Survey firms and archaeology units look for pipes, voids and buried walls on ground that nobody can walk or drive a cart over: bogs, steep banks, ruins, fields under crop. They need a battery-powered quadcopter that carries a ground penetrating radar low over such ground and records what it sees. It is sold by specialist dealers and built to order, as a premium instrument. Sound data and few lost days count for more than price.

One person takes it out in an estate car. It must pack down by hand without tools. Batteries are changed in the field by hand, and the radar comes off by hand for flights without it. The aircraft has to hold a set height over uneven ground, know its position to centimetres, and see obstacles on all sides, above and below. It must stand on its own on open ground with the radar fitted. Nothing on it may blind the radar.

The maker assembles and tests in its own workshop. It buys from the usual trade suppliers of castings, machined and sheet-metal work, mouldings, printed parts, composites, electronics and catalogue hardware.

| Target or limit | Value |
|---|---|
| Yearly volume | 100 |
| Take-off mass, with radar and batteries | 9 kg at most |
| Flight time with the radar | 30 min |
| Power drawn in hover | 1,000 W |
| Battery voltage, to suit the users' charging stations | 52.8 V |
| Size ready to fly, propellers off | 900 x 750 x 620 mm at most |
| Radar centre frequency | 1,000 MHz |
| Protection | IP45 |
| Air temperature | -20 to 50 °C |
| Packing, battery change, radar removal | by hand, no tools |

The designer's answer:

**What the flight asks of each rotor**

I budget 8.7 kg: 6.3 kg of aircraft with its packs, and 2.4 kg of radar, mount and survey kit. Each rotor then lifts 8.7 x 9.81 / 4 = 21.3 N.

With 533 mm propellers the disc is 0.223 m², and the ideal power is 21.3^1.5 / √(2 x 1.2 x 0.223) = 134 W. At 55 % overall efficiency that is about 245 W a rotor, close to the 1,000 W allowed. Two packs of 274 Wh last 548 / 1,000 h, or 33 minutes.

Smaller propellers would shorten the arms, but ideal power rises as diameter falls. At 457 mm it is 17 % higher, and the packs last 28 minutes. Larger ones need room: front and rear motors stand 591 mm apart, which leaves 58 mm between the discs. Propellers of 610 mm would overlap unless the arms grew longer and heavier, and there is no mass to spare.

Hover at 3,300 rpm is 346 rad/s, so the torque is at most 250 / 346 = 0.72 N m. The 6009 outrunner gives 0.9 N m continuously and 1.5 at peak, or about twice the hover thrust. It drives the propeller directly. Two 696 bearings, 19 mm apart, carry a 6 mm shaft of hardened 420 stainless. The motors hang under the arms, which leaves the pods' tops free for link and satellite antennas. The front motors lean 3.5° along their circle, so that part of their thrust helps to yaw.

**Arms that fold and still ring high enough**

Arms that unplug would pack smallest, but every joint would then need contacts for 15 A and for signals. I fold them, and the leads stay whole.

At peak thrust a front arm, 316 mm from hinge to motor, bends its root by 45 N x 0.316 m = 14 N m. That is 32 MPa in a 25 mm carbon tube with a 1 mm wall. Strength is easy; vibration decides. With E = 180 GPa and about 0.45 kg at the end, √(3EI/mL³)/2π gives 72 Hz. The rotors turn at 55 Hz in hover and their blades beat at 110. A common woven tube of 70 GPa would ring at 45 Hz, beside the 47 Hz at which the rotors hover without radar, mount and survey kit. So the tubes have high-modulus plies under the twill.

The hinge must not add play. Root and tongue are 7075 aluminium, joined by a 5 mm shoulder screw. A sleeve slides over them, and a quarter turn draws its aluminium cone ring onto a cone by 10° ramps. A ball plunger keeps it there. Ring and hinge are both aluminium, so the cone's fit changes little with temperature. Disc springs hold a folded arm with about 1 N m.

**Where the radar hangs**

The box could hang about 100 mm higher, with the skids touching the ground first. But the legs lean inward, and at that height a box 300 mm wide no longer fits between them. Carbon tubes would also stand beside or below the antennas. I hang the box so that its floor is the lowest thing on the aircraft, 96.5 mm under the skids' caps. The price is that the aircraft lands on the radar.

The floor must therefore be stiff and transparent to radar. It is a sandwich of 1 mm ASA, 8 mm PVC foam and 0.5 mm ASA. With face centres 8.75 mm apart it is about 90 times as stiff as 1.5 mm of plain sheet, for 57 g of core.

Two bow-ties, 170 mm long, lie on the floor under absorber foam. A folded aluminium shield covers them, with a partition between transmitter and receiver. Six screws release the shield.

The mount is rigid, so the antennas keep their attitude to the aircraft. Four printed brackets clamp the skids and carry two crossbars of 374 x 32 x 3 mm aluminium. Four knobs hold the box. On one side they sit in slots, because the plastic lid grows more than the bars.

**Packs, power and heat**

One large pack would be simpler, but its failure ends the flight. Two packs slide in from behind, beside a central spine, and one turning latch holds both. An ideal diode for each keeps a full pack from charging a used one. A heater foil in each pack warms the cells in frost.

Each speed controller reaches from its motor pod back into the arm's tube. In the pod it is screwed to an aluminium bridge, which leads its heat into the motor's base. In the body, a 40 mm fan draws air through the belly. A duct takes it past the heat sink and out at the deck, apart from the boards.

The survey computer is strapped to the left leg, near the radar. About 0.2 kg at 194 mm moves the centre of mass by 4 mm, which the rotors trim out. Its three M8 sockets differ in pin count, so no plug fits the wrong one. The radar altimeter stands on a bracket ahead of the deck. Stereo cameras and range sensors look six ways.

**Making a hundred a year**

Shells, pods, battery cases and brackets are sintered in PA12. At this volume a mould for each would not pay, and powder allows closed ducts and undercuts. The centre frame is milled from 6061 with a 1.2 mm web, and a 0.8 mm plate closes it to a box. Round metal parts are turned; plates and gaskets are laser-cut. The radar tub is bonded from cut ASA sheet, and its lid is formed over a tool.

Propeller blades are the exception. Eight an aircraft make 800 a year, and they must match, so they are moulded in PA6-GF30 and paired by moment. The cable seals are moulded too. Stators, magnet rings, bearings, cells, cameras, satellite receiver, fan and carbon tubes are bought; the motors' bases, bells and shafts are made to fit them.

**Leads through the hinge, and the order of work**

Four leads run through each hinge: a power pair, a control lead and an antenna coax. They pass two rubber seals, then a coil in the tube with slack for folding. The same slack lets bridge and controller be drawn out over the pod's nose.

Each arm is built and trimmed whole on the bench, then screwed into the frame while nose, deck and underside are open. The power board is in place by then. Flight controller, vision module, fan and duct follow, then the covers, legs and radar. A motor comes off from below with four screws, once its propeller is removed; its three phase plugs are reached under the pod's cap.

**Check against the brief**

- **Mass, 9 kg:** missed. The pieces add up to an estimated 9.2 kg, mostly because arms and packs came out heavier than budgeted. About 0.7 kg must come off the arms' hinges and pods, the packs' cases, and the radar's tub and mount; how much each can give without softening the arms or the tub's floor has to be worked out.
- **Hover power, 1,000 W:** missed. At 9.2 kg the rotors alone take 4 x 245 x (9.2/8.7)^1.5 = 1,070 W, and the electronics add to that. At 8.5 kg the rotors take 4 x 245 x (8.5/8.7)^1.5 = 946 W, which leaves 54 W for the electronics; their draw and the rotors' efficiency are still to be measured.
- **Flight time, 30 min:** missed. At 9.2 kg the packs are empty after about 30 minutes, so with any reserve for landing the flight is shorter. Mass has to come off first; at 1,000 W the packs last 33 minutes, which leaves 3 for landing, to be timed with cold and worn packs too.
- **Voltage:** met, 52.8 V.
- **Size:** met, about 795 x 660 x 550 mm with the propellers off, against 900 x 750 x 620 mm.
- **Radar at 1,000 MHz:** to be tested over known targets, from the recorded data. Whether anything aboard blinds it is to be tested with motors, radios and altimeter running.
- **Position and set height:** to be tested, with the satellite receiver and the altimeter.
- **Sight of obstacles:** missed below while the radar is on, as its box hides the ground from the belly's cameras and range sensor. The altimeter looks down ahead of the box, but gives only height. Range sensors that look down past the box must be added at the crossbars' four ends, on leads that unplug by hand; their number and aim have to be worked out so that no post slips between them, and the radar tested for their noise. The other five directions are to be tested.
- **Standing with the radar on:** met on firm, level ground, on the tub's base of 300 x 400 mm; slopes are to be tested.
- **IP45:** to be tested. Deck, packs, pods, computer and radar have gaskets, but the nose seam only laps, and the air duct relies on drainage and varnished boards.
- **-20 to 50 °C:** to be tested.
- **Handling without tools:** met for arms, packs and radar. The legs come off by hand only after the skids' rubber caps have been pulled off and the brackets, with their crossbars, slid off the skids, which is slow. The fit in a car is to be tested.
- **Volume of 100:** suits these processes. Cost: not costed.

Three risks stay open. The front arms have the least margin over the rotors' turning rate, and give in the hinge and frame lowers it further. Even without that give, the rotors reach the arms' 72 Hz at (72/55)² = 1.7 times hover thrust. The give has to be worked out, and the first aircraft needs a ground run up to full thrust. With the radar on, the tub's floor takes every landing on a bonded 1 mm skin without feet, and will wear; it needs replaceable plastic runners, clear of the antennas. With the radar off, the aircraft lands on the brackets' clamps, which reach 15.5 mm below the skids' caps; they must be given replaceable pads, as their screws too lie below the caps. The load of a hard landing on floor, lugs and clamps has to be worked out too.

Open points, not yet in the model that follows:
- The saving of 0.7 kg holds up the release.
- The range sensors on the crossbars hold it up for flights with the radar.
- So do the tub's runners; the clamps' pads hold up flights without the radar.

design.py (build123d, millimetres) builds the pieces and their assembly, and ends with product, the parts list, where each made piece names the folder of its shop programs. Its other words: bodies: what moves as one, the first standing still; joins: how the copies of a body hold; joints: a tree, each at 0 in the pose drawn; stops: copies that meet at the end of a range; followers: pushed along until they touch; springs: their two ends; cables: drawn only; order: each copy with the way it comes from, and how far; show: about six seconds of the product at work; yearly: how many are made in a year; spec: the ratings, loads, sizes and flows of such a product; drives: what moves each axis; balances: it walks, flies, swims or balances. Part 1 of 5:

FILE: design.py
"""Folding survey quadcopter with a ground penetrating radar slung between its skids. The nose points to -y."""

import functools
import math

from build123d import *


SIDES = (1, -1)  # the aircraft's left and right

# Arms. Along an arm X points outward, from the hinge pin's station
ARM_Z = 369
FRONT_MOTOR, FRONT_HEADING, FRONT_REACH = (362, -284), -30, 316
REAR_MOTOR, REAR_HEADING, REAR_REACH = (314, 305), 35, 281
FRONT_CANT, REAR_CANT = 3.5, 1  # the motors lean along their circle, for yaw; the dowel holes in each tube set this
FRONT_ROLL = 20  # the front pins lean, so that these arms fold up over the rear ones
TUBE_D, TUBE_BORE = 25, 23  # twill over high-modulus plies: an arm rings at 60 to 80 Hz, between the rotor's turns and its blades' beat
ROTOR_TURNS = [89, 97, 97, 90]

# Hinge: Y points the way that the arm folds, Z along the pin
KNUCKLE_D, NECK_D, SHANK_D, WIRE_BORE = 33, 25, 20, 10
STUB_END, SHANK_END, SOCKET_END, BLOCK_END = -12, -41, -43, -52
RING_START, SHOULDER, LAP_END, TONGUE_END, SPIGOT_END = -7, 7, 19, 36, 69
LAP_Y = -8  # the faces that meet when the arm is spread
PIN_D, PIN_L, PIN_Y, PIN_HOLE = 5, 20, 9.5, 5.03  # a shoulder screw, which slips through ears and lug
EAR_R, EAR_Z, FORK_W, LUG_R, LUG_END = 5, PIN_L / 2 - 0.1, 12, 4, 5
FORK_R, LINER_BORE = 5.5, 9
LINER_END, CABLE_SEAL_D, CABLE_SEAL_L = 37, 9.8, 6  # a rubber plug, squeezed into each liner, closes round the leads
HARNESS = [(2.2, 1.7, 1.4), (2.2, -1.7, 1.4), (1.8, -1.5, -1.8), (1.4, 1.6, -1.8)]  # diameter, y and z of the power pair, the control lead and the coax
SHIM_T, DISC_T, DISC_FREE, DISC_SQUEEZE = 0.5, 0.5, 0.75, 0.15  # two nested disc springs press the lug with 520 N, and hold a folded arm with 1 N m
ROOT_SCREWS = (-18, -27)
DOWEL_D, DOWEL_L, GLUED_DOWEL_HOLE = 3, 6, 3.03  # dowels set every angle between frame and motor
ROOT_DOWEL_X, ROOT_SLOT, TUBE_DOWEL_X = -39, (3.04, 4.5), 64  # the slot's width and depth
BOND_LINE, TUBE_START = 0.125, 36.5
FOLD = round(math.degrees(math.atan2(EAR_R, RING_START) - math.acos(SHOULDER / math.hypot(EAR_R, RING_START))), 1)
SLEEVE_X, SLEEVE_L, SLEEVE_D, SLEEVE_RIBS = 10, 40, 39, 12
SLEEVE_TRAVEL, SLEEVE_TURN, LOCK_PIN_X, LOCK_PIN_L, LOCK_PIN_OUT = 10, 90, 32, 8, 2
CONE_TIP_D, RAMP_ANGLE, SPARE_TURN, SPARE_TRAVEL = 30.6, 10, 30, 1.7  # ramps draw the sleeve onto a cone; the spare turn takes up 1.4 of scatter and wear
CONE_RING_D, CONE_RING_L = 35.6, 8.5  # the sleeve's cone is an aluminium ring, which grows and shrinks as the hinge does
PLUNGER_X, PLUNGER_ANGLE, PLUNGER_R, PLUNGER_L, PLUNGER_BALL, PLUNGER_STROKE, PLUNGER_PRESSED = 23, -45, 15.2, 9, 2.5, 0.8, 0.1
FLUTES, FLUTE_PITCH, FLUTE_ANGLE, FLUTE_L = 9, 8, 120, 15.5  # behind the ring; the plunger clicks into one wherever the sleeve comes tight
SLEEVE_PLAY, SLEEVE_RING_X, SLEEVE_RING_CORD, RING_SQUEEZE = 0.3, 32, 2.5, 0.2
SLACK_X, SLACK_PITCH, SLACK_R, SLACK_TURNS = 79, 18, 12, 3.5  # the leads are coiled in the tube: they pay out 19 as the arm folds, and 120 as the controller is drawn out

# Motor pod: the origin is where the motor's axis crosses the arm's
POD_BOTTOM, POD_TOP, POD_NOSE, POD_TAIL = -26, 25, 33, -37
MOTOR_SLEEVE, LAND_SQUEEZE, LAND_D, LAND_H = (6, 5), 0.1, 8.6, 0.5  # the floor's lands are milled, and the motor's screws squeeze them down onto bonded sleeves
LAND_Z = POD_BOTTOM + MOTOR_SLEEVE[1] + LAND_SQUEEZE
POD_FLOOR, POD_ROOM = LAND_Z - LAND_H, (-17.5, 29.8, 23.6, 4)  # x from, x to, width, corner
CLAMP_D, CLAMP_BOSS_D, CLAMP_HEAD_Z = 31, 8.4, 7
CLAMP_SCREWS = [(x, side * 16.5) for x in (-4, -22) for side in SIDES]
TUBE_END, POD_DOWEL_X, POD_RING_D, POD_RING_END = -15, -23, 28.2, -26.5  # the seat is bonded all round the tube, by a ring under the cap that ends short of the screws' bosses
POD_SEAL_W, POD_SEAL_T, POD_SEAL_GAP = 1.5, 2, 1.5  # a sponge strip in a rebate of the cap, which is only screwed
SUMP_Z, SUMP_X, DRAIN_X, DRAIN_W = -23.5, 17.5, 29, 0.9  # what gets in runs out ahead of the motor
BRIDGE_FOOT, BRIDGE_X, BRIDGE_TOP, BRIDGE_WEB, BRIDGE_T = 32.2, -2.5, 9.8, 2.4, 1.6
BRIDGE_BOSS, FOOT_BOSS_H, FLANGE_BOSS_H, PIGTAIL_HOLE = 6.6, 5, 3.6, 4
PIGTAIL_BUSH = (2.6, 3)  # bore and length; it keeps a phase lead off the bridge
THERMAL_PAD_T, THERMAL_GAP, ESC_SPACER = 1.5, 1.2, (5, 4)  # screws on both sides of the pad draw the board onto spacers, and squeeze the pad by a fifth
SEAT_ROWS = [(POD_BOTTOM, -21, POD_NOSE, 32, 7), (-14, -28, POD_NOSE, 29, 6), (0, -28, POD_NOSE, 30, 6)]  # z, x from, x to, width, corner
HOOD_ROWS = [(0, 1, POD_NOSE, 30, 6), (15, 3, POD_NOSE, 29, 6), (POD_TOP, 6, POD_NOSE, 27, 6)]
POST_ROWS = [HOOD_ROWS[-1], (37, 9, 32, 24, 5), (88, 12.5, 29, 19, 4)]
POD_SEAM = [(POD_TAIL - 5, 0), (16, 0), (27, POD_FLOOR), (POD_NOSE + 5, POD_FLOOR)]
RIDGE_W, RIDGE_RECESS, CHIN_RECESS = 14, (-31, -3, 9), (16, 2.6)  # on the cap: x from, x to, width; under the lamp: width, height
HOOD_MOUTH = (8, 31, 23, 4)  # x from, x to, width, corner
SPIGOT_Z, MAST_SCREW_Z = 17, 21
CUP_X, CUP_Z, CUP_TOP, CUP_D, CUP_TOP_D, CUP_WALL = 21, 28, 69, 48, 39, 1.2
LENS_W, LENS_H, LENS_T, LENS_Z = 14, 33, 3, -1.5
LAMP_EYES, LAMP_EYE_D, LAMP_EYE_PITCH = 4, 5, 7
ESC_X, ESC_W, BOARD_T = (-116, 28), 22, 1.6
ESC_PADS_X, ESC_PAD_D, ESC_PAD_W, ESC_PAD_T, ESC_PAD_NOTCH = (-47.5, -100.5), 24, 16, 3, 6
ESC_SCREWS = [(x, side * 7.5) for x in (24, -10.5) for side in SIDES]
ESC_CAN, ESC_CAN_BEND, ESC_CAN_PITCH, ESC_CAN_LEAD = (8, 20), 2, 3.5, 0.6  # the bus capacitors lie on the board, with their leads bent down
ESC_CANS = [(x, side * 4.3) for x in (-50, -74.5) for side in SIDES]  # between the leads of each

# Motor: a 6009 outrunner with 24 slots and 28 magnets
MOTOR_D, BASE_CONE_Z, BASE_RIM_Z, BASE_PILOT_D = 67, -31, -35, 18
MOTOR_SCREWS = [(x, side * 7.4) for x in (-12.8, 12.8) for side in SIDES]  # from below, through the holes in the bell and between the stator's spokes
PHASE_HOLE, PHASE_HOLE_D = (20.5, 0), 7
BASE_POCKET_R, BASE_POCKET_Z, BASE_POCKET_CORNER, BASE_SPOKES, BASE_SPOKE_W = (17.5, 30.5), -30.5, 3.3, 6, 3
BASE_RECESS_R, BASE_RECESS_Y, BASE_RECESS_Z = 28.5, 17.5, -28.5  # in its top, on both sides of the pod
BEARING_BORE, BEARING_D, BEARING_W, BALL_CIRCLE, BALL_D, BEARING_Z = 6, 15, 5, 10.5, 2.8, (-30, -49)  # 696
STATOR_D, STATOR_BORE, STATOR_H, STATOR_Z, SLOTS, POLES, AIR_GAP = 60, 20, 9, -47.5, 24, 28, 0.35
MAGNET_RING_D, MAGNET_Z = 65, (-48, -38)
BELL_TOP, BELL_FLOOR, BELL_BOTTOM, BELL_BOSS_D = -36, -51, -54, 30
BELL_VENTS, VENTS_Z, VENT_H, VENT_CUTTER_D, VENT_ROOT_R = 10, (-52.3, -50.8, -49.3), 0.8, 20, 30.5
BELL_HOLE_D, BELL_HOLES = 12, [(23 if angle % 180 == 0 else 17, angle) for angle in range(0, 360, 60)]  # radius and angle
SHAFT_TOP, SHAFT_THREAD_L = -24.5, 7
SHAFT_CORNER_R, RELIEF_DEPTH, RELIEF_L, RELIEF_FLAT = 0.4, 0.2, 2, 1.25  # relief DIN 509 E 0.4 x 0.2 at the bearing's shoulder

# Propeller, 21 x 10 inch
HUB_Z, HUB_T, HUB_W, HUB_PILOT_D, HUB_SEAT_DEPTH, HUB_POST_D, HUB_SCREW_X = -55.5, 5.5, 17, 11, 3.3, 7, 9.5
PIVOT_X, BUSH_D, BUSH_L, PLATE_T, PLATE_W = 23, 6, 9.5, 1.5, 14
EYE_D, EYE_T, THRUST_WASHER_T, WAVE_T = 20, 7, 1, 0.5
BLADE_Z = HUB_Z - HUB_T - THRUST_WASHER_T - EYE_T / 2
BLADE_ROWS = [  # radius, leading edge, trailing edge, angle, thickness, rise of the chord line; so coned, the blade's pull takes the bending off its root
    (27, 9, -9, 0, 6.8, 0), (33, 9.5, -10.5, 3, 6.8, 0), (41, 11, -17, 12, 6.4, 0.2), (51, 13, -28, 20, 5.2, 1.6), (64, 14.5, -33.5, 22, 4.3, 2.9), (80, 15, -34, 21, 3.8, 3.1),
    (102, 14.5, -31.5, 19, 3.4, 3), (130, 13, -27.5, 16.5, 3, 3), (160, 11.5, -23.5, 14, 2.6, 3.3), (190, 9.5, -20, 12, 2.2, 3.8),
    (220, 7.5, -16.5, 10.5, 1.9, 4.4), (243, 5.5, -14.5, 9.5, 1.6, 5), (257, 2, -13.5, 9, 1.4, 6), (266.5, -4, -13, 8.5, 1.2, 8.5)]
BLADE_CAMBER, BLADE_EDGE_R = 0.04, 0.45
CORE_Y, CORE_W, CORE_SKIN, CORE_DRAFT = (4.5, 0, -4.5, -9), 1.3, 3.6, 2  # grooves under eye and root keep the moulded walls even
BLADE_FOLD, BLADE_SWING = 90, (121, 125)  # until the blade meets the hub, or its screw

# Body: z is measured from the arms' plane. Plans list the corners of the left half, from nose to tail
WALL, SEAM = 1.6, 0.3
HALF_W, NOSE_Y, NOSE_HALF_W, CHEEK_Y, BULKHEAD_Y, TAIL_Y = 65, -125, 32, -89, -30, 136
BELLY_Z, FRAME_H, FLOOR_Z, DECK_Z, BAND_Z, TOP_Z = -24, 25, 17, 111, 136, 143
NOSE = [(NOSE_HALF_W, NOSE_Y), (HALF_W, CHEEK_Y)]
HULL_PLAN = [*NOSE, (HALF_W, 116), (50, TAIL_Y)]
BELLY_PLAN = [(26, -109), (54, -80), (54, 106), (42, 123)]
TOWER_PLAN = [*NOSE, (HALF_W, -68), (47, BULKHEAD_Y)]
DECK_PLAN = [*NOSE, (HALF_W, 113), (55, 125)]
TOP_PLAN = [(31, -122), (56, -93), (56, 107), (48, 116)]
CORNER_R = 6
NOSE_SEAM, NOSE_TAB_R = [(-117, -FRAME_H), (-117, 87), (-88, 101), (-88, TOP_Z)], 10
SPINE_W, SPINE_END = 16, 132
NOSE_SCREWS, NOSE_EAR = [(40, -121, 53), (62, -92, 111.5)], 4  # x, y under the head, z
CHIN_SCREW, HULL_SCREW, CLIP_SCREW = (15, 5.5), (-28, 8), (-37.5, 122)
CLIP_SIZE, CLIP_CABLES = (7, 19, 10), [(-33, 4), (-42, 3)]  # y and diameter of the survey kit's cables
SHELL_SCREWS = [(53, -68), (-53, -68), (0, 45), (0, 112)]
BELLY_SCREWS = [(side * 57, y) for y in (-83, 101) for side in SIDES]
COVER_SCREWS = [(side * x, y) for x, y in ((51, -80), (51, 35), (47, 104)) for side in SIDES]
COVER_HEAD_Z, BONDED_SEAL, BONDED_SEAL_WEB, BONDED_SEAL_LIP = 139, (2.4, 4.5, 0.8), 3.6, 0.15  # under each head of the deck's screws: bore, outside, thickness
COVER_RIB_X, COVER_RIBS_Y = 33, (-25, 39, 89)
LINE_W, LINE_DEPTH = 0.7, 0.4  # the grooves that outline panels
SIDE_PANEL, DECK_PANELS = ((8, 125.5), 146, 17), [((0, 18), 58, 98), ((0, 90), 58, 40), ((0, -70), 65, 62)]  # middle, width, length
DECK_NOOK = [(11, -118), (30, -104), (11, -104)]  # the left of two recesses ahead of the grille
PILOT_CAMERA, PILOT_LENS_D = (-13, 114), 25
FRONT_RANGER, FRONT_STEREO = (16.5, 115), (50.5, -119, 115)
SIDE_STEREO_Y, SIDE_RANGER_Y, SENSOR_Z, REAR_STEREO_X = (-52, 68.5), 7.5, 126, 36
TOP_STEREO_Y, TOP_RANGER_Y, TOP_BEACON_Y, BUTTON_Y = (-110, 100), 80, 22, 54
BELLY_STEREO_Y, BELLY_RANGER_Y, BELLY_BEACON_Y, BELLY_LEAD_X = (-62, 84), 62, 38, 6
BELLY_GROMMETS = [(BELLY_LEAD_X, y) for y in (BELLY_RANGER_Y, BELLY_BEACON_Y)]
LENS_D, RANGER_LENS_D, RANGER_PITCH, BEACON_D, BEACON_DISH_D, BUTTON_D = 10, 8, 12.5, 16, 27, 12
# Each stereo pair is keyed and bonded to a carbon bar, and floats in its windows on rings of foam tape
STEREO_WINDOW_D, CAMERA_FLANGE_D, CAMERA_L, CAMERA_STEP, CAMERA_RING_T, STEREO_BAR, STEREO_BAR_END = 11, 14.5, 11.5, (1.5, 8.9), 1, 5, 3
RANGER_L, PILOT_L, PILOT_FLAT = 6, 14, 13
PORT, PORT_SIZE, RECESS, RECESS_SIZE, RECESS_DEPTH = (43, 4), (18, 40), (42, 63), (16, 34), 3
PORT_TAB, PORT_SQUEEZE = (12, 8), 0.15  # the rubber cover's pull tab reaches over the deck's edge
FAN_Y, FAN_SIZE, FAN_T, FAN_PITCH, FAN_BORE = -98, 40, 10, 32, 37.4
GRILLE_X, GRILLE_Y, GRILLE_SLOTS, GRILLE_OPEN, GRILLE_PITCH, GRILLE_SLOT = 19.5, -96.5, 16, 5, 3.5, (17, 2)  # only the slots over the duct go through
INLET_Y, INLET_SLOTS, INLET_W, DRAIN_Y, OUTLET_MESH, INLET_MESH, MESH_T = -92, 8, 40, -73, (18, 17), (46, 32), 0.2
DECK_SEAL, DECK_SEAL_Z, DECK_SEAL_T, DECK_LIP_T = (2.4, 5.4), (134.8, 136.8), 3, 1.2  # from the skin inward; seat to seat
SEAM_LIP, SEAM_LIP_T = 3, 1.2  # the shell's lip behind the nose cover's seam

# Centre frame; only its stubs show. A plate closes it to a box, which twists at about 35 Hz
FRAME_PLAN = [(31, -123), (63, -88), (63, 115), (49, 134)]
STUB_W, STUB_CHAMFER, FRAME_WEB, FRAME_R, SOCKET_DRILL, HARNESS_HOLE = 26, 2.5, 1.2, 5.5, 19.5, 13  # an XT30 plug passes the harness's hole
FRAME_POCKETS = [[(33, -117.5), (46, -95), (46, -78.5)], [(61, -76.5), (61, -36), (50, -25)], [(56, -23), (56, 23)], [(50, 25), (61, 36), (61, 96)], [(52.5, 98), (28.5, 132)]]
FRAME_WINDOWS = [(0, -56.5, 84, 35), (0, 76, 22, 24), (40, 0, 24, 32), (-40, 0, 24, 32)]  # x, y, width, length
WIRE_NOTCH_W, WIRE_NOTCH_Z = 64, 1
BOTTOM_PLAN, BOTTOM_T = [(40, -78.5), (45, -93), (55, -93), (60, -87), (60, 114), (47.5, 131)], 0.8
BOTTOM_SCREWS = [(side * x, y) for x, y in ((49.5, -88), (56.5, -26.5), (56.5, 26.5), (50.5, 107), (37, 126)) for side in SIDES]
# The inertial unit and its steel carrier hang on four soft balls, tuned to 30 Hz, below the rotors' 55
INERTIAL_SIZE, INERTIAL_SCREWS, INERTIAL_CARRIER = (24, 24, 10), [(side * 9, 0) for side in SIDES], (46, 38, 2)
DAMPERS, DAMPER_H, DAMPER_NECK = [(side * 18, end * 14) for side in SIDES for end in SIDES], 12, 5

# Electronics in the tower
STACK_SCREWS = [(side * 26, z) for z in (29.5, 97.5) for side in SIDES]
STACK_Z, POWER_Y, POWER_SIZE, FLIGHT_SIZE, STANDOFFS = 63.5, -38, (86, 80), (62, 78), (20, 12)
FLIGHT_Y = POWER_Y - BOARD_T - STANDOFFS[0]
VISION_Y = FLIGHT_Y - BOARD_T - STANDOFFS[1]
SINK_W, SINK_H, SINK_L, SINK_BASE, SINK_FINS, SINK_FIN_T, CAN_T = 40, 14, 50, 2.5, 8, 1.3, 3
DUCT_WALL, DUCT_PLAY, DUCT_TOP, CHIMNEY_Z, CHIMNEY_Y, CHIMNEY_X, TROUGH_Z = 1.2, 0.3, 139, 118, -101, (7.5, 31.5), 125
RECEIVER_Y = 10
COMPASS, COMPASS_SIZE = (20, 101), (18, 18, 4)  # under the deck's tail, as far as can be from the power leads

# Batteries and their latch
BATTERY_X, BATTERY_Y, BATTERY_Z = (8.5, 67), (-28, 132), (19, 108)
BATTERY_WALL, RAIL_X, RAIL_W, RAIL_H, RAIL_PLAY = 1.4, 27, 4, 2, 0.55  # the rails lie off the middle, so that no pack goes in with its poles swapped
RAMP_Y, GROOVE_FLARE, BATTERY_RIBS_X = (104, 122), (1, 8), (16, 57)  # lead-ins of rails, ribs and grooves
BATTERY_PLUG_X, BATTERY_PLUG, BLADE_TONGUE, POLE_Z = 38, (10, 34), (4, 28, 12.5), 11.5
PLUG_FLANGE, PLUG_DEPTH, PLUG_SLOT_DEPTH, PLUG_FLOAT = (20, 44, 1.5), 10.5, 9, 0.8  # the plug floats further than the pack can move
PLUG_WINDOW, PLUG_FOAM_T, PLUG_FOAM_GAP, PLUG_FINGER_W = (8, 32), 2, 1.4, 14  # its flange is caught between the case's wall and two rails
SOCKET_SEAL = (18, 42)
CELLS, CELL_SIZE, CELLS_Y = 12, (4.4, 138, 73), 59  # stuck in with stretch-release tape, whose tabs lie under the lid
CELL_PLAY, CRADLE_LEAD, CRADLE_LEDGES, CRADLE_PITCH, CRADLE_W = 0.3, 0.5, 4, 36, 10  # ledges bear the cells, whichever way up the pack lies
CRADLE_STOP, CRADLE_WEB_Z = (2.4, 13.5), 36  # stops in the four corners keep the cells off the plug; their webs pass outside the leads
PACK_SEAL_T, PACK_SEAL_GAP, PACK_RIM, PACK_RIM_PLAY, PACK_RIB_H = 1.5, 1, (1.2, 8), 0.2, 2.5  # the lid, on the spine's side, is screwed down on a gasket; its rim keeps it straight
PACK_BOSS, PACK_BOSS_L, PACK_COLLAR_D, PACK_PILOT, PACK_SINK_D = 7.2, 9.5, 4.4, (3, 8), 4.5  # the lid's collars stop on inserts, in holes that are closed toward the cells
LATCH_Z, LATCH_L, LATCH_W, LATCH_SHOULDER, LATCH_PLAY, LATCH_TURN = 56, 48, 16, 6, 0.3, 90
LATCH_STOP_R, LATCH_STOP_D, LATCH_STOP_L, LATCH_STOP_H = 5.4, 3, 16, 3
LATCH_PIN_D, LATCH_RING_CORD, LATCH_GLAND_H = 5, 1, 1.3  # a greased O-ring under the screw's head keeps water and grit out of the pivot
DETENT_R, DETENT_BALL, DETENT_HOLE, DETENT_WIRE, DETENT_SPRING_L, DETENT_FREE = 5.8, 4, 3, 0.7, 14.5, 19  # 22 N on the ball: it lets go at 10 N on a wing

# Legs: the origin is the skid's middle, Z runs up the leg, X outward
SKID_X, SKID_Z, LEG_SPLAY = 194, 110, 25.5
LEG_D, SKID_D, SKID_L, LEG_SPAN = 22, 20, 330, (12, 273)
TEE_W, TEE_TOP, TEE_WALL = 32, 46, 2.5
CAP_D, CAP_SPAN, SKID_CAP_BORE = 27, (153, 172), 19.4
FERRULE_D, FERRULE_SPAN, SOCKET_MOUTH, SOCKET_D, LEG_THREAD, LEG_PITCH = 25, (244, 274), 258, 32, 28, 1.5
COLLAR_D, COLLAR_SPAN, LEG_RING_D, LEG_RING_H, LEG_KEY_Z = 33, (231, 257), 26, 5, 268
LEG_KEY_L, LEG_NOTCH = 30, (3.1, 7)  # a pin through socket and ferrule, and a key in the tee, lie in the leg's notches and set the skid's heading
COLLAR_RING_Z, COLLAR_RING_CORD = 235, 1.5  # its friction keeps the collar from shaking loose
SOCKET_FLANGE = (48, 6)
SOCKET_SCREWS = [(side * 19.5, z) for z in (-7, 7) for side in SIDES]

# Radar and its mount
BOX_W, BOX_L, BOX_H, PANEL_T, LID_T = 300, 400, 149, 1.5, 1.8
WALL_TOP = BOX_H - LID_T
FLOOR_T, CORE_T, INNER_FLOOR_T = 1, 8, 0.5  # the aircraft lands on the floor: a sandwich, which the radar looks through
TUB_RIBS_X, TUB_RIBS_Y = (-75, 75), (-100, 0, 100)
HUMP_ROWS = [(BOX_H, 198, 194), (165, 196, 192), (194, 182, 140), (198, 174, 108)]  # z, width, length
HUMP_INSIDE = [(WALL_TOP, 194.4, 190.4), (164, 192, 188), (192.5, 179, 137.6), (196.1, 172.4, 107.4)]
LEDGE_W, LEDGE_T, LEDGE_PILOT, GASKET_T, GASKET_GAP, SPACER_D, POST_W = 10, 8, (2.3, 6.5), 3, 2, 6, 6
END_SCREWS = [(x, end * 185.5) for x in (-75, 0, 75) for end in SIDES]  # behind the crossbars
LID_SCREWS = [(side * 143.5, y) for y in (-175, -105, -35, 35, 105, 175) for side in SIDES] + END_SCREWS
CORNER_PAD, CORNER_PAD_Y = (20, 42, 2), 184
GLANDS, BREATHER = [(30, 125), (62, 125)], (-2, 125)  # a membrane lets the tub breathe
BAR_L, BAR_H, BAR_T, BAR_Y, BAR_Z = 374, 32, 3, 189, 167
BAR_SCREWS = [(x, z) for x in (164.5, 181) for z in (-11, 11)]
HANGER_X, HANGER_W, HANGER_T, TAB_H, TAB_T = 130, 18, 8, 16, 2
HANGER_PLAY, HANGER_LEAD, KNOB_SHOULDER_D, BAR_SLOT = 0.5, (3, 5), 6, 5  # the box slips between the bars; slots take up the legs' scatter
KNOB_HOLE, KNOB_SLOT = 6.2, 10  # the knobs on the left sit in slots, as the lid grows more than the bars do
HANGER_Y = BAR_Y - HANGER_PLAY
LUG_SCREW_Y = HANGER_Y - HANGER_T / 2
BEAM_X, BEAM_END = (160, 186), 118
STRUT_T, STRUT_Y, STRUT_LEAN, STRUT_WALL = 26, (119, 153), 20, 2.2
JAW_X, JAW_Z, JAW_SLIT_X, JAW_SLIT, JAW_SCREW_Z, JAW_W = (-15, 1), -29, -6, 2.5, -22, 16
SHIELD_W, SHIELD_L, SHIELD_H, SHIELD_T, SHIELD_R, SHIELD_FOOT = 180, 360, 80, 0.5, 1, 14
ANCHOR_X, ANCHORS_Y, ANCHOR_D, ANCHOR_PITCH, ANCHOR_PEG, ANCHOR_PILOT = 99, (-150, 0, 150), 9, 8, (3, 2.5), (1.8, 7)  # the shield is screwed to anchors in the floor's core, and lifts off the antennas
FOOT_HOLES, FOOT_SLIP = (2.6, 3.3), 1.6  # for screw and peg; at the ends they are slots, as the floor grows more than the shield does
ANTENNA_Y, ANTENNA_SIZE, ANTENNA_T, BOW_TIE = 90, (174, 70), 0.8, (170, 60)
TAPE_W, TAPE_L, TAPE_T = 10, 170, 1  # the antennas lie on foam tape, as the floor grows more than they do
ABSORBER_W, ABSORBER_H, GROMMET_HOLE_D = 174, 57, 8
RADAR_BOARD, RADAR_POSTS, RADAR_POST_H = (90, 70), (80, 60), 12

# Survey computer, on the left leg, and altimeter
CASE_X, CASE_Y, CASE_Z, CASE_LID_T = (26, 61), (-22, 50), (36, 146), 2
SADDLE_Z, SADDLE_W, SADDLE_H, SADDLE_SCREW_Y, STRAP_T, CLAMP_GAP = (69, 124), 38, 18, 14.8, 15, 0.4
CASE_SCREWS = [(y, z) for y in (-17, 45) for z in (41, 141)]
CARRIER_SIZE, CARRIER_X, CARRIER_CENTRE, CARRIER_POSTS = (62, 76), 32, (14, 84), (54, 68)
CASE_SOCKETS_X, CASE_SOCKETS_Y = 40, (-5, 14, 33)
CASE_SOCKET_PINS = {"Aircraft": 5, "Altimeter": 4, "Radar": 8}  # no plug fits another's socket
CASE_LEDGE, CASE_BOSS, LID_RIB = 2.5, 7.5, (1.6, 8)
CASE_VENT_X, CASE_VENTS, CASE_VENT_PITCH, CASE_VENT, CASE_MEMBRANE = 42, 8, 6, (16, 0.9), (22, 50)
MAST_SCREWS = [(side * 39, y) for y in (-105, -40) for side in SIDES]
MAST_T, MAST_Z, MAST_BEND_Y, MAST_RISE, MAST_BEND_R = 3, 144, -138, 12, 3
MAST_PLAN = [(46, -32), (46, -122), (40, -134)]
MAST_WINDOW, MAST_ARM_L = (62, 72, -78), 131  # width, length, y
ALTIMETER_W, ALTIMETER_L, ALTIMETER_H, ALTIMETER_AT, ALTIMETER_EARS, ALTIMETER_EAR_T = 64, 108, 14, 68, (60, 118), 5.5

# Sockets on the boards: x and y of the mouth, and the way that it faces (None: off the board's face)
POWER_SOCKETS = {"front left": (37, -28, None), "front right": (-37, -28, None), "rear left": (9, -40, 270), "rear right": (-9, -40, 270),
                 "flight": (-13, 40, 90), "left port": (15, 40, 90), "right port": (3, 40, 90), "vision": (-36.5, 40, 90), "button": (37, 40, 90)}
FLIGHT_SOCKETS = {"front left": (16, -39, 270), "front right": (-16, -39, 270), "rear left": (5.3, -39, 270), "rear right": (-5.3, -39, 270),
                  "power": (-13, 39, 90), "receiver": (1, 39, 90), "port": (13, 39, 90), "fan": (-31, 5, 180),
                  "top beacon": (31, 20, 0), "vision": (31, 0, 0), "belly beacon": (31, -20, 0), "inertial unit": (-31, -15, 180), "compass": (31, 10.8, 0)}
VISION_SOCKETS = {**{f"deck {n}": (4 * n - 20, 39, 90) for n in range(11)}, **{f"belly {n}": (4 * n, -39, 270) for n in range(3)}, "front left": (14, -39, 270), "front right": (-14, -39, 270),
                  "left camera": (31, 26, 0), "ranger": (31, 21, 0), "top camera": (31, 16, 0), "flight": (31, 0, 0), "right camera": (-31, 26, 180), "pilot": (-31, 21, 180), "power": (-31, 10, 180)}
ESC_SOCKETS = {"power": (ESC_X[0], 0, 180), "bus": (ESC_X[0], 0, 180), "lamp": (ESC_X[1], 0, 0)}
PHASE_PADS = [(4.5, k * 6.6) for k in (-1, 0, 1)]
RADAR_SOCKETS = {"power": (-24, 35, 90), "data": (22, 35, 90), "transmit": (0, -29, None), "receive": (0, 29, None)}
CARRIER_SOCKETS = {"aircraft": (-15, 38, 90), "altimeter": (0, 38, 90), "radar": (16, 38, 90)}
ANTENNA_SOCKET = (0, 14, None)
PEG_SETBACK, JACK_PEGS = 4.625, (11.43, 10.925)  # pegs of a Micro-Fit 43045 header and of an RJ45 jack: pitch, distance from the mouth
COMPUTER_HEADER, MODULE_SIZE, MODULE_OFFSET, MODULE_Z, MODULE_T = (-19, -2), (30, 65), 11.5, 11, 1.4
MODULE_POSTS = [(COMPUTER_HEADER[0] + 2 * MODULE_OFFSET, COMPUTER_HEADER[1] + end * 29) for end in SIDES]  # Raspberry Pi Zero: holes 23 x 58


# Features that many pieces share; each acts on the part that is being built

CUT = Mode.SUBTRACT
X, Y, Z = Vector(1, 0, 0), Vector(0, 1, 0), Vector(0, 0, 1)
FROM_BASE = (Align.CENTER, Align.CENTER, Align.MIN)


def rod(at, along, d, length, mode=Mode.ADD):
    with Locations(Plane(at, z_dir=along)):
        Cylinder(d / 2, length, align=FROM_BASE, mode=mode)


def bore(at, along, d, length):
    rod(at, along, d, length, CUT)


def block(xs, ys, zs, mode=Mode.ADD):
    with Locations(tuple(sum(span) / 2 for span in (xs, ys, zs))):
        Box(*(abs(span[1] - span[0]) for span in (xs, ys, zs)), mode=mode)


def about(middle, size):
    return middle - size / 2, middle + size / 2


def outline(corners, radius=0, plane=Plane.XY, inset=0):
    """A polygon with rounded corners, as a sketch on a plane."""
    area = sum(a[0] * b[1] - a[1] * b[0] for a, b in zip(corners, [*corners[1:], corners[0]]))
    with BuildSketch(plane) as sketch:
        Polygon(*(corners if area > 0 else corners[::-1]), align=None)
        if inset:
            offset(amount=-inset, kind=Kind.INTERSECTION)
        if radius:
            fillet(sketch.vertices(), radius)
    return sketch.sketch


def plan(half, z, inset=0, radius=CORNER_R):
    """A symmetric outline at a height, from the corners of its left half."""
    return outline([*half, *((-x, y) for x, y in reversed(half))], radius - inset, Plane.XY.offset(z), inset)


def pad(centre, width, length, radius, plane=Plane.XY):
    with BuildSketch(plane) as sketch:
        with Locations(centre):
            RectangleRounded(width, length, radius)
    return sketch.sketch


def row(z, start, end, width, radius, inset=0):
    return pad(((start + end) / 2, 0), end - start - 2 * inset, width - 2 * inset, radius - inset, Plane.XY.offset(z))


def turned(profile, axis=Axis.Z, mode=Mode.ADD):
    """Revolves corners (radius, place along the axis)."""
    if axis == Axis.Z:
        revolve(outline(profile, plane=Plane.XZ), axis, mode=mode)
    else:
        revolve(outline([(along, r) if axis == Axis.X else (r, along) for r, along in profile]), axis, mode=mode)


def tapped(at, along, d, depth, pitch=0.5):
    """A blind thread, with the tap drill's run-out under it."""
    bore(at, along, d, depth)
    bore(at, along, d - pitch, depth + 3 * pitch)


def panel_line(centre, width, length, radius, plane):
    """The sketch of a fine groove round a panel."""
    with BuildSketch(plane) as line:
        with Locations(centre):
            RectangleRounded(width, length, radius)
            RectangleRounded(width - 2 * LINE_W, length - 2 * LINE_W, radius - LINE_W, mode=CUT)
    return line.sketch


def facing(point, way):
    return Plane(point, z_dir=way).location


# Where things stand

BODY = Pos(0, 0, ARM_Z)
ARM_NAMES = ["front left", "front right", "rear left", "rear right"]
ARM_ROWS = [(FRONT_MOTOR, FRONT_HEADING, FRONT_REACH)] * 2 + [(REAR_MOTOR, REAR_HEADING, REAR_REACH)] * 2
SPINS = [-1, 1, 1, -1]  # 1: anticlockwise from above
ROLLS = [FRONT_ROLL, 180 - FRONT_ROLL, 180, 0]
STUBS = [Pos(side * x, y) * Rot(0, 0, heading if side > 0 else 180 - heading) * Pos(-reach, 0) for side, ((x, y), heading, reach) in zip(SIDES * 2, ARM_ROWS)]
HINGES = [BODY * stub * Rot(roll, 0, 0) for stub, roll in zip(STUBS, ROLLS)]
CANTS = [spin * cant for spin, cant in zip(SPINS, [FRONT_CANT] * 2 + [REAR_CANT] * 2)]
PODS = [BODY * stub * Pos(arm[2], 0) * Rot(cant, 0, 0) for stub, arm, cant in zip(STUBS, ARM_ROWS, CANTS)]
ROTORS = [pod * Rot(0, 0, turn) for pod, turn in zip(PODS, ROTOR_TURNS)]
PIVOTS = [rotor * Rot(0, 0, turn) * Pos(PIVOT_X, 0) for rotor in ROTORS for turn in (0, 180)]
LEG_IN_BODY = Pos(SKID_X, 0, SKID_Z - ARM_Z) * Rot(0, -LEG_SPLAY, 0)
FLANKS = [BODY, BODY * Rot(0, 0, 180)]
LEGS = [flank * LEG_IN_BODY for flank in FLANKS]
ENDS = [Location(), Rot(0, 0, 180)]  # the radar's front and rear
MAST_ARM = Pos(0, MAST_BEND_Y, MAST_Z + MAST_T + MAST_BEND_R) * Rot(-MAST_RISE, 0, 0) * Pos(0, 0, -MAST_BEND_R)  # top face of the bracket's rising arm
EAR_HOLES = [(side * ALTIMETER_EARS[0] / 2, end * ALTIMETER_EARS[1] / 2) for side in SIDES for end in SIDES]
FAN_HOLES = [(side * FAN_PITCH / 2, end * FAN_PITCH / 2) for side in SIDES for end in SIDES]
RADAR_HOLES = [(side * RADAR_POSTS[0] / 2, end * RADAR_POSTS[1] / 2) for side in SIDES for end in SIDES]
CARRIER_HOLES = [(side * CARRIER_POSTS[0] / 2, end * CARRIER_POSTS[1] / 2) for side in SIDES for end in (-1, 0, 1)]
STACK_HOLES = [(x, z - STACK_Z) for x, z in STACK_SCREWS]


# Body

FRAME_TOP, FRAME_BOTTOM = FRAME_H / 2, -FRAME_H / 2
FRAME_SIDE, WEB_Z, PLATE_Z = FRAME_PLAN[1][0], FRAME_TOP - FRAME_WEB, FRAME_BOTTOM - BOTTOM_T


@functools.cache
def frame_outline(play=0):
    with BuildSketch(Plane.XY.offset(FRAME_BOTTOM)) as sketch:
        add(plan(FRAME_PLAN, 0, radius=0))
        with Locations(*[stub * Pos((STUB_END + BLOCK_END) / 2, 0) for stub in STUBS]):
            Rectangle(STUB_END - BLOCK_END, STUB_W)
        roots = [v for v in sketch.vertices() for stub in STUBS if abs(abs((at := (stub.inverse() * Pos(v)).position).Y) - STUB_W / 2) < 0.01 and BLOCK_END < at.X < STUB_END - 1]
        fillet(roots, FRAME_R)
        if play:
            offset(amount=play)
    return sketch.sketch


def deck_ring(z, outer, inner):
    """A band that follows the deck's edge, between two distances from the skin."""
    with BuildSketch(Plane.XY.offset(z)) as band:
        add(plan(DECK_PLAN, 0, outer))
        add(plan(DECK_PLAN, 0, inner), mode=CUT)
    return band.sketch


def stub_edges():
    """Each stub's two sides, as (stub, side, x where the straight part meets the fillet)."""
    corners = frame_outline().vertices()
    for stub in STUBS:
        places = [(stub.inverse() * Pos(corner)).position for corner in corners]
        for side in SIDES:
            yield stub, side, min(at.X for at in places if abs(at.Y - side * STUB_W / 2) < 0.01 and BLOCK_END < at.X <= STUB_END)


def make_centre_frame():
    reach = STUB_CHAMFER + 0.5  # of the chamfer cutter, whose point runs 0.5 beside the stub
    with BuildPart() as frame:
        extrude(frame_outline(), FRAME_H, dir=Z)
        for stub, side, start in stub_edges():
            y = side * (STUB_W / 2 + 0.5)
            for end in SIDES:
                top, point = end * FRAME_TOP, end * (FRAME_TOP - reach)
                extrude(stub * outline([(y - reach, top), (y + reach, top), (y, point)], plane=Plane.YZ.offset(start)), STUB_END - start, mode=CUT)
                with Locations(stub * facing((start, y, top), -end * Z)):
                    Cone(reach, 0, reach, align=FROM_BASE, mode=CUT)
        for pocket in FRAME_POCKETS:
            extrude(plan(pocket, FRAME_BOTTOM, radius=FRAME_R), FRAME_H - FRAME_WEB, dir=Z, mode=CUT)
        for x, y, width, length in FRAME_WINDOWS:
            extrude(pad((x, y), width, length, FRAME_R), FRAME_H, both=True, mode=CUT)
        block(about(0, WIRE_NOTCH_W), (FAN_Y, SHELL_SCREWS[-1][1]), (FRAME_BOTTOM, WIRE_NOTCH_Z), CUT)
        for stub in STUBS:
            with Locations(stub):
                with Locations(Plane((STUB_END, 0, 0), z_dir=-X)):
                    Cone(SHANK_D / 2 + 0.5, SHANK_D / 2, 0.5, align=FROM_BASE, mode=CUT)
                bore((STUB_END, 0, 0), -X, SHANK_D, STUB_END - SOCKET_END)
                with Locations(Plane((SOCKET_END, 0, 0), z_dir=-X)):  # the drill's point
                    Cone(SOCKET_DRILL / 2, 0, SOCKET_DRILL / 2 * math.tan(math.radians(31)), align=FROM_BASE, mode=CUT)
                bore((STUB_END, 0, 0), -X, HARNESS_HOLE, STUB_END - BLOCK_END + 8)
                for x in ROOT_SCREWS:
                    bore((x, 0, FRAME_BOTTOM), Z, 3.4, FRAME_H)
                bore((ROOT_DOWEL_X, 0, FRAME_BOTTOM), Z, DOWEL_D - 0.02, DOWEL_L)
        for d, holes in ((3.4, SHELL_SCREWS + [(x, FAN_Y + y) for x, y in FAN_HOLES]), (DAMPER_NECK, DAMPERS), (FAN_BORE, [(0, FAN_Y)])):
            for x, y in holes:
                bore((x, y, FRAME_TOP), -Z, d, FRAME_WEB)
        for x, y in BELLY_SCREWS + BOTTOM_SCREWS:
            tapped((x, y, FRAME_BOTTOM), Z, 3, 7)
        for side in SIDES:
            bore((side * CHIN_SCREW[0], FRAME_PLAN[0][1], CHIN_SCREW[1]), Y, 2.5, 7)
            tapped((side * FRAME_SIDE, *HULL_SCREW), -side * X, 2.5, 5, 0.45)
            for y, z in SOCKET_SCREWS:
                bore((side * FRAME_SIDE, y, z), -side * X, 3, 10)
    return frame.part


def make_bottom_plate():
    holes = [(3.2, BOTTOM_SCREWS), (3.4, BELLY_SCREWS), (CAMERA_FLANGE_D - 0.5, [(0, y) for y in BELLY_STEREO_Y]), (GROMMET_HOLE_D, BELLY_GROMMETS)]
    with BuildPart() as plate:
        extrude(plan(BOTTOM_PLAN, 0, radius=2), BOTTOM_T, dir=Z)
        for d, centres in holes:
            for x, y in centres:
                bore((x, y, 0), Z, d, BOTTOM_T)
    return plate.part


def make_inertial_carrier():
    width, length, thick = INERTIAL_CARRIER
    with BuildPart() as carrier:
        extrude(pad((0, 0), width, length, 5), thick)
        for d, centres in ((DAMPER_NECK, DAMPERS), (2.9, INERTIAL_SCREWS)):
            for x, y in centres:
                bore((x, y, 0), Z, d, thick)
    return carrier.part


def range_windows(at, along, across, depth):
    for end in SIDES:
        bore(Vector(at) + across * (end * RANGER_PITCH / 2), along, RANGER_LENS_D + 0.3, depth)

@functools.cache
def fuselage():
    """The skin from hull to deck band, hollow, before the nose cover is parted from it."""
    (stereo_x, stereo_y, stereo_z), (tab_x, tab_y, tab_z) = FRONT_STEREO, NOSE_SCREWS[0]
    with BuildPart() as skin:
        extrude(plan(HULL_PLAN, FRAME_BOTTOM), FLOOR_Z - FRAME_BOTTOM)
        extrude(plan(TOWER_PLAN, FLOOR_Z), DECK_Z - FLOOR_Z)
        extrude(plan(DECK_PLAN, DECK_Z), BAND_Z - DECK_Z)
        block(about(0, SPINE_W), (BULKHEAD_Y - 1, SPINE_END), (FLOOR_Z, DECK_Z))
        for side in SIDES:  # bulges of the forward stereo pair, and blends behind the lower screws
            with Locations(Plane((side * stereo_x, stereo_y, stereo_z), z_dir=Y)):
                Cone(9, 13, 26, align=FROM_BASE)
            with Locations(Plane((side * tab_x, tab_y - 3, tab_z), z_dir=Y)):
                Cone(4, 8.3, 17, align=FROM_BASE)
        with Locations(Plane((PILOT_CAMERA[0], NOSE_Y, PILOT_CAMERA[1]), z_dir=-Y)):
            Cone(PILOT_LENS_D / 2 + 3, PILOT_LENS_D / 2 + 1.5, 2.5, align=FROM_BASE)
            with Locations((0, 0, -0.5)):
                Cone(PILOT_LENS_D / 2 + 6, PILOT_LENS_D / 2 + 2, 1.6, align=FROM_BASE)
        extrude(pad(FRONT_RANGER, 16, RANGER_PITCH + 16, 7.9, Plane.XZ.offset(-NOSE_Y)), 2.5, taper=38)
        # rooms
        extrude(plan(HULL_PLAN, FRAME_BOTTOM, WALL), FLOOR_Z - WALL - FRAME_BOTTOM, mode=CUT)
        extrude(plan(TOWER_PLAN, 0, WALL), BAND_Z, mode=CUT)
        extrude(plan(DECK_PLAN, DECK_Z + WALL, WALL), BAND_Z, mode=CUT)
        extrude(deck_ring(DECK_SEAL_Z[0], WALL / 2, DECK_SEAL[1]), DECK_LIP_T, dir=-Z)
        block(about(0, SPINE_W - 2 * WALL), (BULKHEAD_Y, SPINE_END - WALL), (0, DECK_Z - WALL), CUT)
        block(about(0, SPINE_W - 2 * WALL), (BULKHEAD_Y, DECK_PLAN[-1][1] - WALL), (0, DECK_Z + WALL), CUT)
        extrude(frame_outline(SEAM), FRAME_H + SEAM, dir=Z, mode=CUT)
        # ears and bosses of the nose cover's screws
        for side in SIDES:
            for (x, y, z), length in zip(NOSE_SCREWS, (3 + NOSE_EAR, 17)):
                rod((side * x, y - 3, z), Y, 7.9, length)
                bore((side * x, y, z), -Y, 4.8, 30)
                bore((side * x, y, z), Y, 2.6, NOSE_EAR)
        # windows
        for side in SIDES:
            bore((side * stereo_x, stereo_y, stereo_z), Y, STEREO_WINDOW_D, WALL)
            bore((side * stereo_x, stereo_y + WALL, stereo_z), Y, CAMERA_FLANGE_D + 0.8, 26)
            bore((side * REAR_STEREO_X, DECK_PLAN[-1][1], SENSOR_Z), -Y, STEREO_WINDOW_D, 3)
            range_windows((side * HALF_W, SIDE_RANGER_Y, SENSOR_Z), -side * X, Y, 3)
            extrude(panel_line(*SIDE_PANEL, 4, Plane.YZ.offset(side * HALF_W)), LINE_DEPTH, dir=-side * X, mode=CUT)
            for y in SIDE_STEREO_Y:
                bore((side * HALF_W, y, SENSOR_Z), -side * X, STEREO_WINDOW_D, 3)
        bar_y = stereo_y + WALL + CAMERA_RING_T + CAMERA_STEP[1]
        block(about(0, 2 * stereo_x), (bar_y - 0.6, stereo_y + 26), about(stereo_z + CAMERA_STEP[0] + STEREO_BAR / 2, STEREO_BAR + 1.2), CUT)
        range_windows((0, DECK_PLAN[-1][1], SENSOR_Z), -Y, X, 3)
        range_windows((FRONT_RANGER[0], NOSE_Y - 3, FRONT_RANGER[1]), Y, Z, 6)
        extrude(pad(FRONT_RANGER, 10.6, RANGER_PITCH + 10.6, 5.2, Plane.XZ.offset(-NOSE_Y + 0.5)), -3, mode=CUT)
        bore((PILOT_CAMERA[0], NOSE_Y - 3, PILOT_CAMERA[1]), Y, PILOT_LENS_D + 0.3, 6)
    return skin.part


def nose_side(shift):
    """All that lies ahead of the nose cover's seam, with the round tab at its lower screws."""
    seam = [(y + shift, z) for y, z in NOSE_SEAM]
    with BuildSketch(Plane.YZ) as ahead:
        add(outline([(NOSE_Y - 20, seam[0][1]), *seam, (NOSE_Y - 20, seam[-1][1])]))
        with Locations((NOSE_SEAM[0][0] + 1, NOSE_SCREWS[0][2])):
            Circle(NOSE_TAB_R + shift)
    return ahead.sketch


def make_nose_cover():
    tab_x, tab_y, tab_z = NOSE_SCREWS[0]
    with BuildPart() as cover:
        add(fuselage())
        extrude(nose_side(0), 2 * HALF_W, both=True, mode=Mode.INTERSECT)
        for side in SIDES:
            x, z = side * CHIN_SCREW[0], CHIN_SCREW[1]
            rod((x, NOSE_Y, z), Y, 8, FRAME_PLAN[0][1] - NOSE_Y)
            bore((x, NOSE_Y, z), Y, 2.9, 3)
            bore((side * tab_x, tab_y + NOSE_EAR, tab_z), Y, 6 + 2 * SEAM, 12)
        flat = PILOT_CAMERA[1] - PILOT_FLAT - 0.1
        block(about(PILOT_CAMERA[0], 10), (NOSE_Y + 1, NOSE_Y + WALL + 3), (flat - 1.5, flat))  # keys the pilot camera
    return cover.part


def seam_lip():
    """Laps behind the nose cover's edge, so that no jet goes straight through the seam."""
    low, high, inside, (x, y, z) = FRAME_TOP + 1, DECK_SEAL_Z[0] - DECK_LIP_T - 2 * SEAM, WALL + SEAM + SEAM_LIP_T, NOSE_SCREWS[1]
    with BuildPart() as lip:
        extrude(plan(DECK_PLAN, low, WALL / 2), high - low, dir=Z)
        extrude(nose_side(SEAM), 2 * HALF_W, both=True, mode=CUT)
        extrude(plan(DECK_PLAN, low, WALL + SEAM), high - low, dir=Z)
        extrude(plan(DECK_PLAN, low, inside), high - low, dir=Z, mode=CUT)
        extrude(nose_side(SEAM_LIP + 1), 2 * HALF_W, both=True, mode=Mode.INTERSECT)
        extrude(nose_side(-SEAM_LIP), 2 * HALF_W, both=True, mode=CUT)
        for side in SIDES:
            bore((side * x, y - 3, z), Y, 8 + 2 * SEAM, 12)
    return lip.part


def runner(x, width, tip_w, root, top):
    """A rail or rib of the battery bay, which rises out of the floor or the roof at its rear end."""
    under = root + math.copysign(1, root - top)
    section = lambda y, w, z: outline([(x - w / 2, under), (x + w / 2, under), (x + w / 2, z), (x - w / 2, z)], plane=Plane.XZ.offset(-y))
    loft([section(BULKHEAD_Y - 0.5, width, top), section(RAMP_Y[0], width, top), section(RAMP_Y[1], tip_w, root)], ruled=True)


DETENT_Z = LATCH_PLAY - math.sqrt(DETENT_BALL ** 2 - DETENT_HOLE ** 2) / 2  # the ball's middle, from the spine's end
DETENT_FLOOR = DETENT_Z - math.sqrt(DETENT_WIRE * (DETENT_BALL - DETENT_WIRE)) - DETENT_SPRING_L


def make_body_shell():
    (tab_x, tab_y, tab_z), (ear_x, ear_y, ear_z) = NOSE_SCREWS
    with BuildPart() as seam_line:  # where the tower stands on the hull
        extrude(plan(TOWER_PLAN, FLOOR_Z, -1), LINE_W, dir=Z)
        extrude(plan(TOWER_PLAN, FLOOR_Z, LINE_DEPTH), LINE_W, dir=Z, mode=CUT)
        block(about(0, 2 * TOWER_PLAN[-1][0] + 8), (BULKHEAD_Y - 12, 0), (0, DECK_Z), CUT)
    with BuildPart() as shell:
        add(fuselage())
        extrude(nose_side(SEAM), 2 * HALF_W, both=True, mode=CUT)
        add(seam_line.part, mode=CUT)
        add(seam_lip())
        for side in SIDES:
            # seats of the nose cover's ears
            rod((side * ear_x, ear_y + NOSE_EAR, ear_z), Y, 6, 1)
            rod((side * tab_x, tab_y + NOSE_EAR, tab_z), Y, 6, 13)
            block((side * (tab_x - 2), side * (tab_x + 10)), (tab_y + 16.5, tab_y + 19), about(tab_z, 8))
            for x, y, z in NOSE_SCREWS:
                bore((side * x, y + NOSE_EAR, z), Y, 1.8, 8)
            rod((side * FRAME_SIDE, *HULL_SCREW), side * X, 6, 1)
            bore((side * FRAME_SIDE, *HULL_SCREW), side * X, 2.9, 3)
            # battery rails, and the windows for the battery sockets
            for root, top in ((FLOOR_Z, BATTERY_Z[0] + RAIL_H), (DECK_Z, BATTERY_Z[1] - RAIL_H)):
                runner(side * RAIL_X, RAIL_W, RAIL_W / 3, root, top)
            for x in BATTERY_RIBS_X:
                runner(side * x, 3, 3, FLOOR_Z, BATTERY_Z[0])
            block(about(side * BATTERY_PLUG_X, SOCKET_SEAL[0]), (BULKHEAD_Y - WALL, BULKHEAD_Y), about(STACK_Z, SOCKET_SEAL[1]))
            block(about(side * BATTERY_PLUG_X, BATTERY_PLUG[0] + 0.6), (BULKHEAD_Y - 6, BULKHEAD_Y), about(STACK_Z, BATTERY_PLUG[1] + 0.6), CUT)
            block((side * 60, side * 70), about(0, SOCKET_FLANGE[0] + 2 * SEAM), (FRAME_BOTTOM, FRAME_TOP + SEAM), CUT)
        for x, z in STACK_SCREWS:
            rod((x, POWER_Y, z), Y, 8, BULKHEAD_Y - POWER_Y - 0.5)
            bore((x, POWER_Y, z), Y, 4, 6.8)
            block(about(x, 16), (BULKHEAD_Y - 0.5, BATTERY_Y[0]), about(z, 8))  # the packs stop here, before their contacts bottom
        for x, y in SHELL_SCREWS:
            rod((x, y, FRAME_TOP), Z, 7.5, 13)
            block((x, math.copysign(HALF_W - 1, x)) if x else about(0, SPINE_W - 1), about(y, 2), (FLOOR_Z - WALL, FRAME_TOP + 13))
            bore((x, y, FRAME_TOP), Z, 2.3, 13)
        for x, y in COVER_SCREWS:
            rod((x, y, BAND_Z), -Z, 6, 10)
            block((x, math.copysign(HALF_W - 1, x)), about(y, 2), (BAND_Z - 10, DECK_SEAL_Z[0]))
            bore((x, y, BAND_Z), -Z, 1.8, 10)
        rod((HALF_W - 1, *CLIP_SCREW), -X, 6, 7.5)
        bore((HALF_W, *CLIP_SCREW), -X, 1.8, 7.5)
        # boss of the battery latch, with its stop pin and its detent
        block(about(0, SPINE_W - 1), (SPINE_END + DETENT_FLOOR - 2, SPINE_END), about(LATCH_Z, 20))
        bore((0, SPINE_END, LATCH_Z), -Y, 5, 9.5)
        bore((0, SPINE_END, LATCH_Z + LATCH_STOP_R), -Y, LATCH_STOP_D + 0.1, LATCH_STOP_L - LATCH_STOP_H)
        bore((0, SPINE_END, LATCH_Z - DETENT_R), -Y, DETENT_BALL + 0.4, -DETENT_FLOOR)
    return shell.part


CAN_Y, COVER_SEAT_Z = VISION_Y - BOARD_T - CAN_T, COVER_HEAD_Z - BONDED_SEAL[2]
CHIMNEY = ((sum(CHIMNEY_X) / 2, (CHIMNEY_Y + CAN_Y) / 2), CHIMNEY_X[1] - CHIMNEY_X[0], CAN_Y - CHIMNEY_Y)  # middle, width and length, outside


def make_top_cover():
    under, (chimney_x, chimney_y), deck = TOP_Z - WALL, CHIMNEY[0], Plane.XY.offset(TOP_Z)
    collar = [size - 2 * (DUCT_WALL + 0.5) for size in CHIMNEY[1:]]
    with BuildPart() as cover:
        loft([plan(DECK_PLAN, BAND_Z), plan(TOP_PLAN, TOP_Z)])
        loft([plan(DECK_PLAN, BAND_Z, 2.8), plan(TOP_PLAN, under, 0.4)], mode=CUT)
        extrude(deck_ring(DECK_SEAL_Z[1], *DECK_SEAL), 1, dir=Z)
        extrude(plan(DECK_PLAN, BAND_Z, DECK_SEAL[0] - SEAM), DECK_SEAL_Z[1] - BAND_Z, dir=Z, mode=CUT)
        for side in SIDES:
            block(about(side * COVER_RIB_X, 1.2), (TOP_PLAN[0][1] + 6, TOP_PLAN[-1][1]), (under - 3, under))
            # collars that dip into the duct, so that water from the grille falls past the boards
            extrude(pad((side * chimney_x, chimney_y), *collar, 1.5, Plane.XY.offset(under)), -8)
            extrude(pad((side * chimney_x, chimney_y), collar[0] - 2, collar[1] - 2, 0.5, Plane.XY.offset(under)), -8, mode=CUT)
        for y in COVER_RIBS_Y:
            block(about(0, 2 * TOP_PLAN[1][0]), about(y, 1.2), (under - 3, under))
        tab_end, floor = -PORT[0] - PORT_SIZE[0] / 2 - PORT_TAB[0], TOP_Z - RECESS_DEPTH
        block((tab_end + 4.3, -PORT[0]), about(PORT[1], PORT_TAB[1] + 3.6), (floor - 1.5, floor))
        block((-TOP_PLAN[1][0], -PORT[0]), about(PORT[1], PORT_TAB[1] + 3.6), (floor, under))
        for side in SIDES:
            for (x, y), (width, length) in ((RECESS, RECESS_SIZE), (PORT, PORT_SIZE)):
                extrude(pad((side * x, y), width + 3, length + 3, 4.5, deck), -RECESS_DEPTH - 1.5)
                extrude(pad((side * x, y), width, length, 3, deck), -RECESS_DEPTH, mode=CUT)
            block(about(side * PORT[0], 5), about(PORT[1], 16), (BAND_Z, TOP_Z), CUT)
            nook = [(side * x, y) for x, y in DECK_NOOK]
            extrude(outline(nook, 2.2, deck, -1.2), -RECESS_DEPTH - 1)
            extrude(outline(nook, 1, deck), 0.5 - RECESS_DEPTH, mode=CUT)
        block((tab_end, -PORT[0]), about(PORT[1], PORT_TAB[1] + 0.6), (floor, TOP_Z), CUT)
        for centre, width, length in DECK_PANELS:
            extrude(panel_line(centre, width, length, 4, deck), -LINE_DEPTH, mode=CUT)
        for x, y in MAST_SCREWS:
            rod((x, y, MAST_Z), -Z, 9, 7.5)
            bore((x, y, MAST_Z), -Z, 4, 6.5)
        for x, y in COVER_SCREWS:
            rod((x, y, BAND_Z), Z, 7.4, TOP_Z - BAND_Z - 0.5)
            bore((x, y, COVER_SEAT_Z), Z, 4.8, TOP_Z - COVER_SEAT_Z)
            bore((x, y, BAND_Z), Z, 2.6, COVER_SEAT_Z - BAND_Z)
        for k in range(GRILLE_SLOTS):
            through = k < GRILLE_OPEN
            for x in (GRILLE_X, -GRILLE_X, 0):
                block(about(x, GRILLE_SLOT[0]), about(GRILLE_Y + k * GRILLE_PITCH, GRILLE_SLOT[1]), (under if through and x else TOP_Z - LINE_DEPTH, TOP_Z), CUT)
        for y in TOP_STEREO_Y:
            bore((0, y, TOP_Z), -Z, STEREO_WINDOW_D, 3)
        range_windows((0, TOP_RANGER_Y, TOP_Z), -Z, X, 3)
        with Locations(facing((0, TOP_BEACON_Y, TOP_Z), -Z)):
            Cone(BEACON_DISH_D / 2, BEACON_DISH_D / 2 - 2, LINE_DEPTH, align=FROM_BASE, mode=CUT)
        bore((0, TOP_BEACON_Y, TOP_Z), -Z, BEACON_D + 0.3, 3)
        bore((0, BUTTON_Y, TOP_Z), -Z, BUTTON_D + 0.3, 3)
    return cover.part


def make_air_duct():
    """Stands on the fan, and leads all of its air through the heat sink's fins to the grille. The upper stereo bar lies in the trough between its chimneys."""
    wall, seat, (low, high) = DUCT_WALL, FRAME_TOP + FAN_T, about(STACK_Z, SINK_L + 2 * DUCT_PLAY)
    half, front, back = SINK_W / 2 + DUCT_PLAY + wall, CAN_Y - SINK_H - DUCT_PLAY - wall, CAN_Y - DUCT_PLAY
    rows = [(seat, FAN_SIZE / 2, FAN_Y - FAN_SIZE / 2), (seat + 2, FAN_SIZE / 2, FAN_Y - FAN_SIZE / 2), (low, half, front), (high + 4, half, front), (CHIMNEY_Z, CHIMNEY_X[1], CHIMNEY_Y), (DUCT_TOP, CHIMNEY_X[1], CHIMNEY_Y)]
    section = lambda z, x, y, inset: pad((0, (y + back) / 2), 2 * (x - inset), back - y - 2 * inset, 1.5 - inset, Plane.XY.offset(z))
    with BuildPart() as duct:
        loft([section(*r, 0) for r in rows], ruled=True)
        loft([section(z - 0.9 * (seat < z <= low), x, y, wall) for z, x, y in rows], ruled=True, mode=CUT)
        block(about(0, 2 * (CHIMNEY_X[0] + wall)), (CHIMNEY_Y + wall / 2, back - wall / 2), (TROUGH_Z - wall, DUCT_TOP))
        block(about(0, 2 * CHIMNEY_X[0]), (CHIMNEY_Y, back), (TROUGH_Z, DUCT_TOP), CUT)
        block(about(0, 2 * (half - wall)), (back - 2 * wall, back), (low, high), CUT)
        for x, y in FAN_HOLES:
            rod((x, FAN_Y + y, seat), Z, 7, 8)
            bore((x, FAN_Y + y, seat), Z, 2.3, 6.8)
    return duct.part
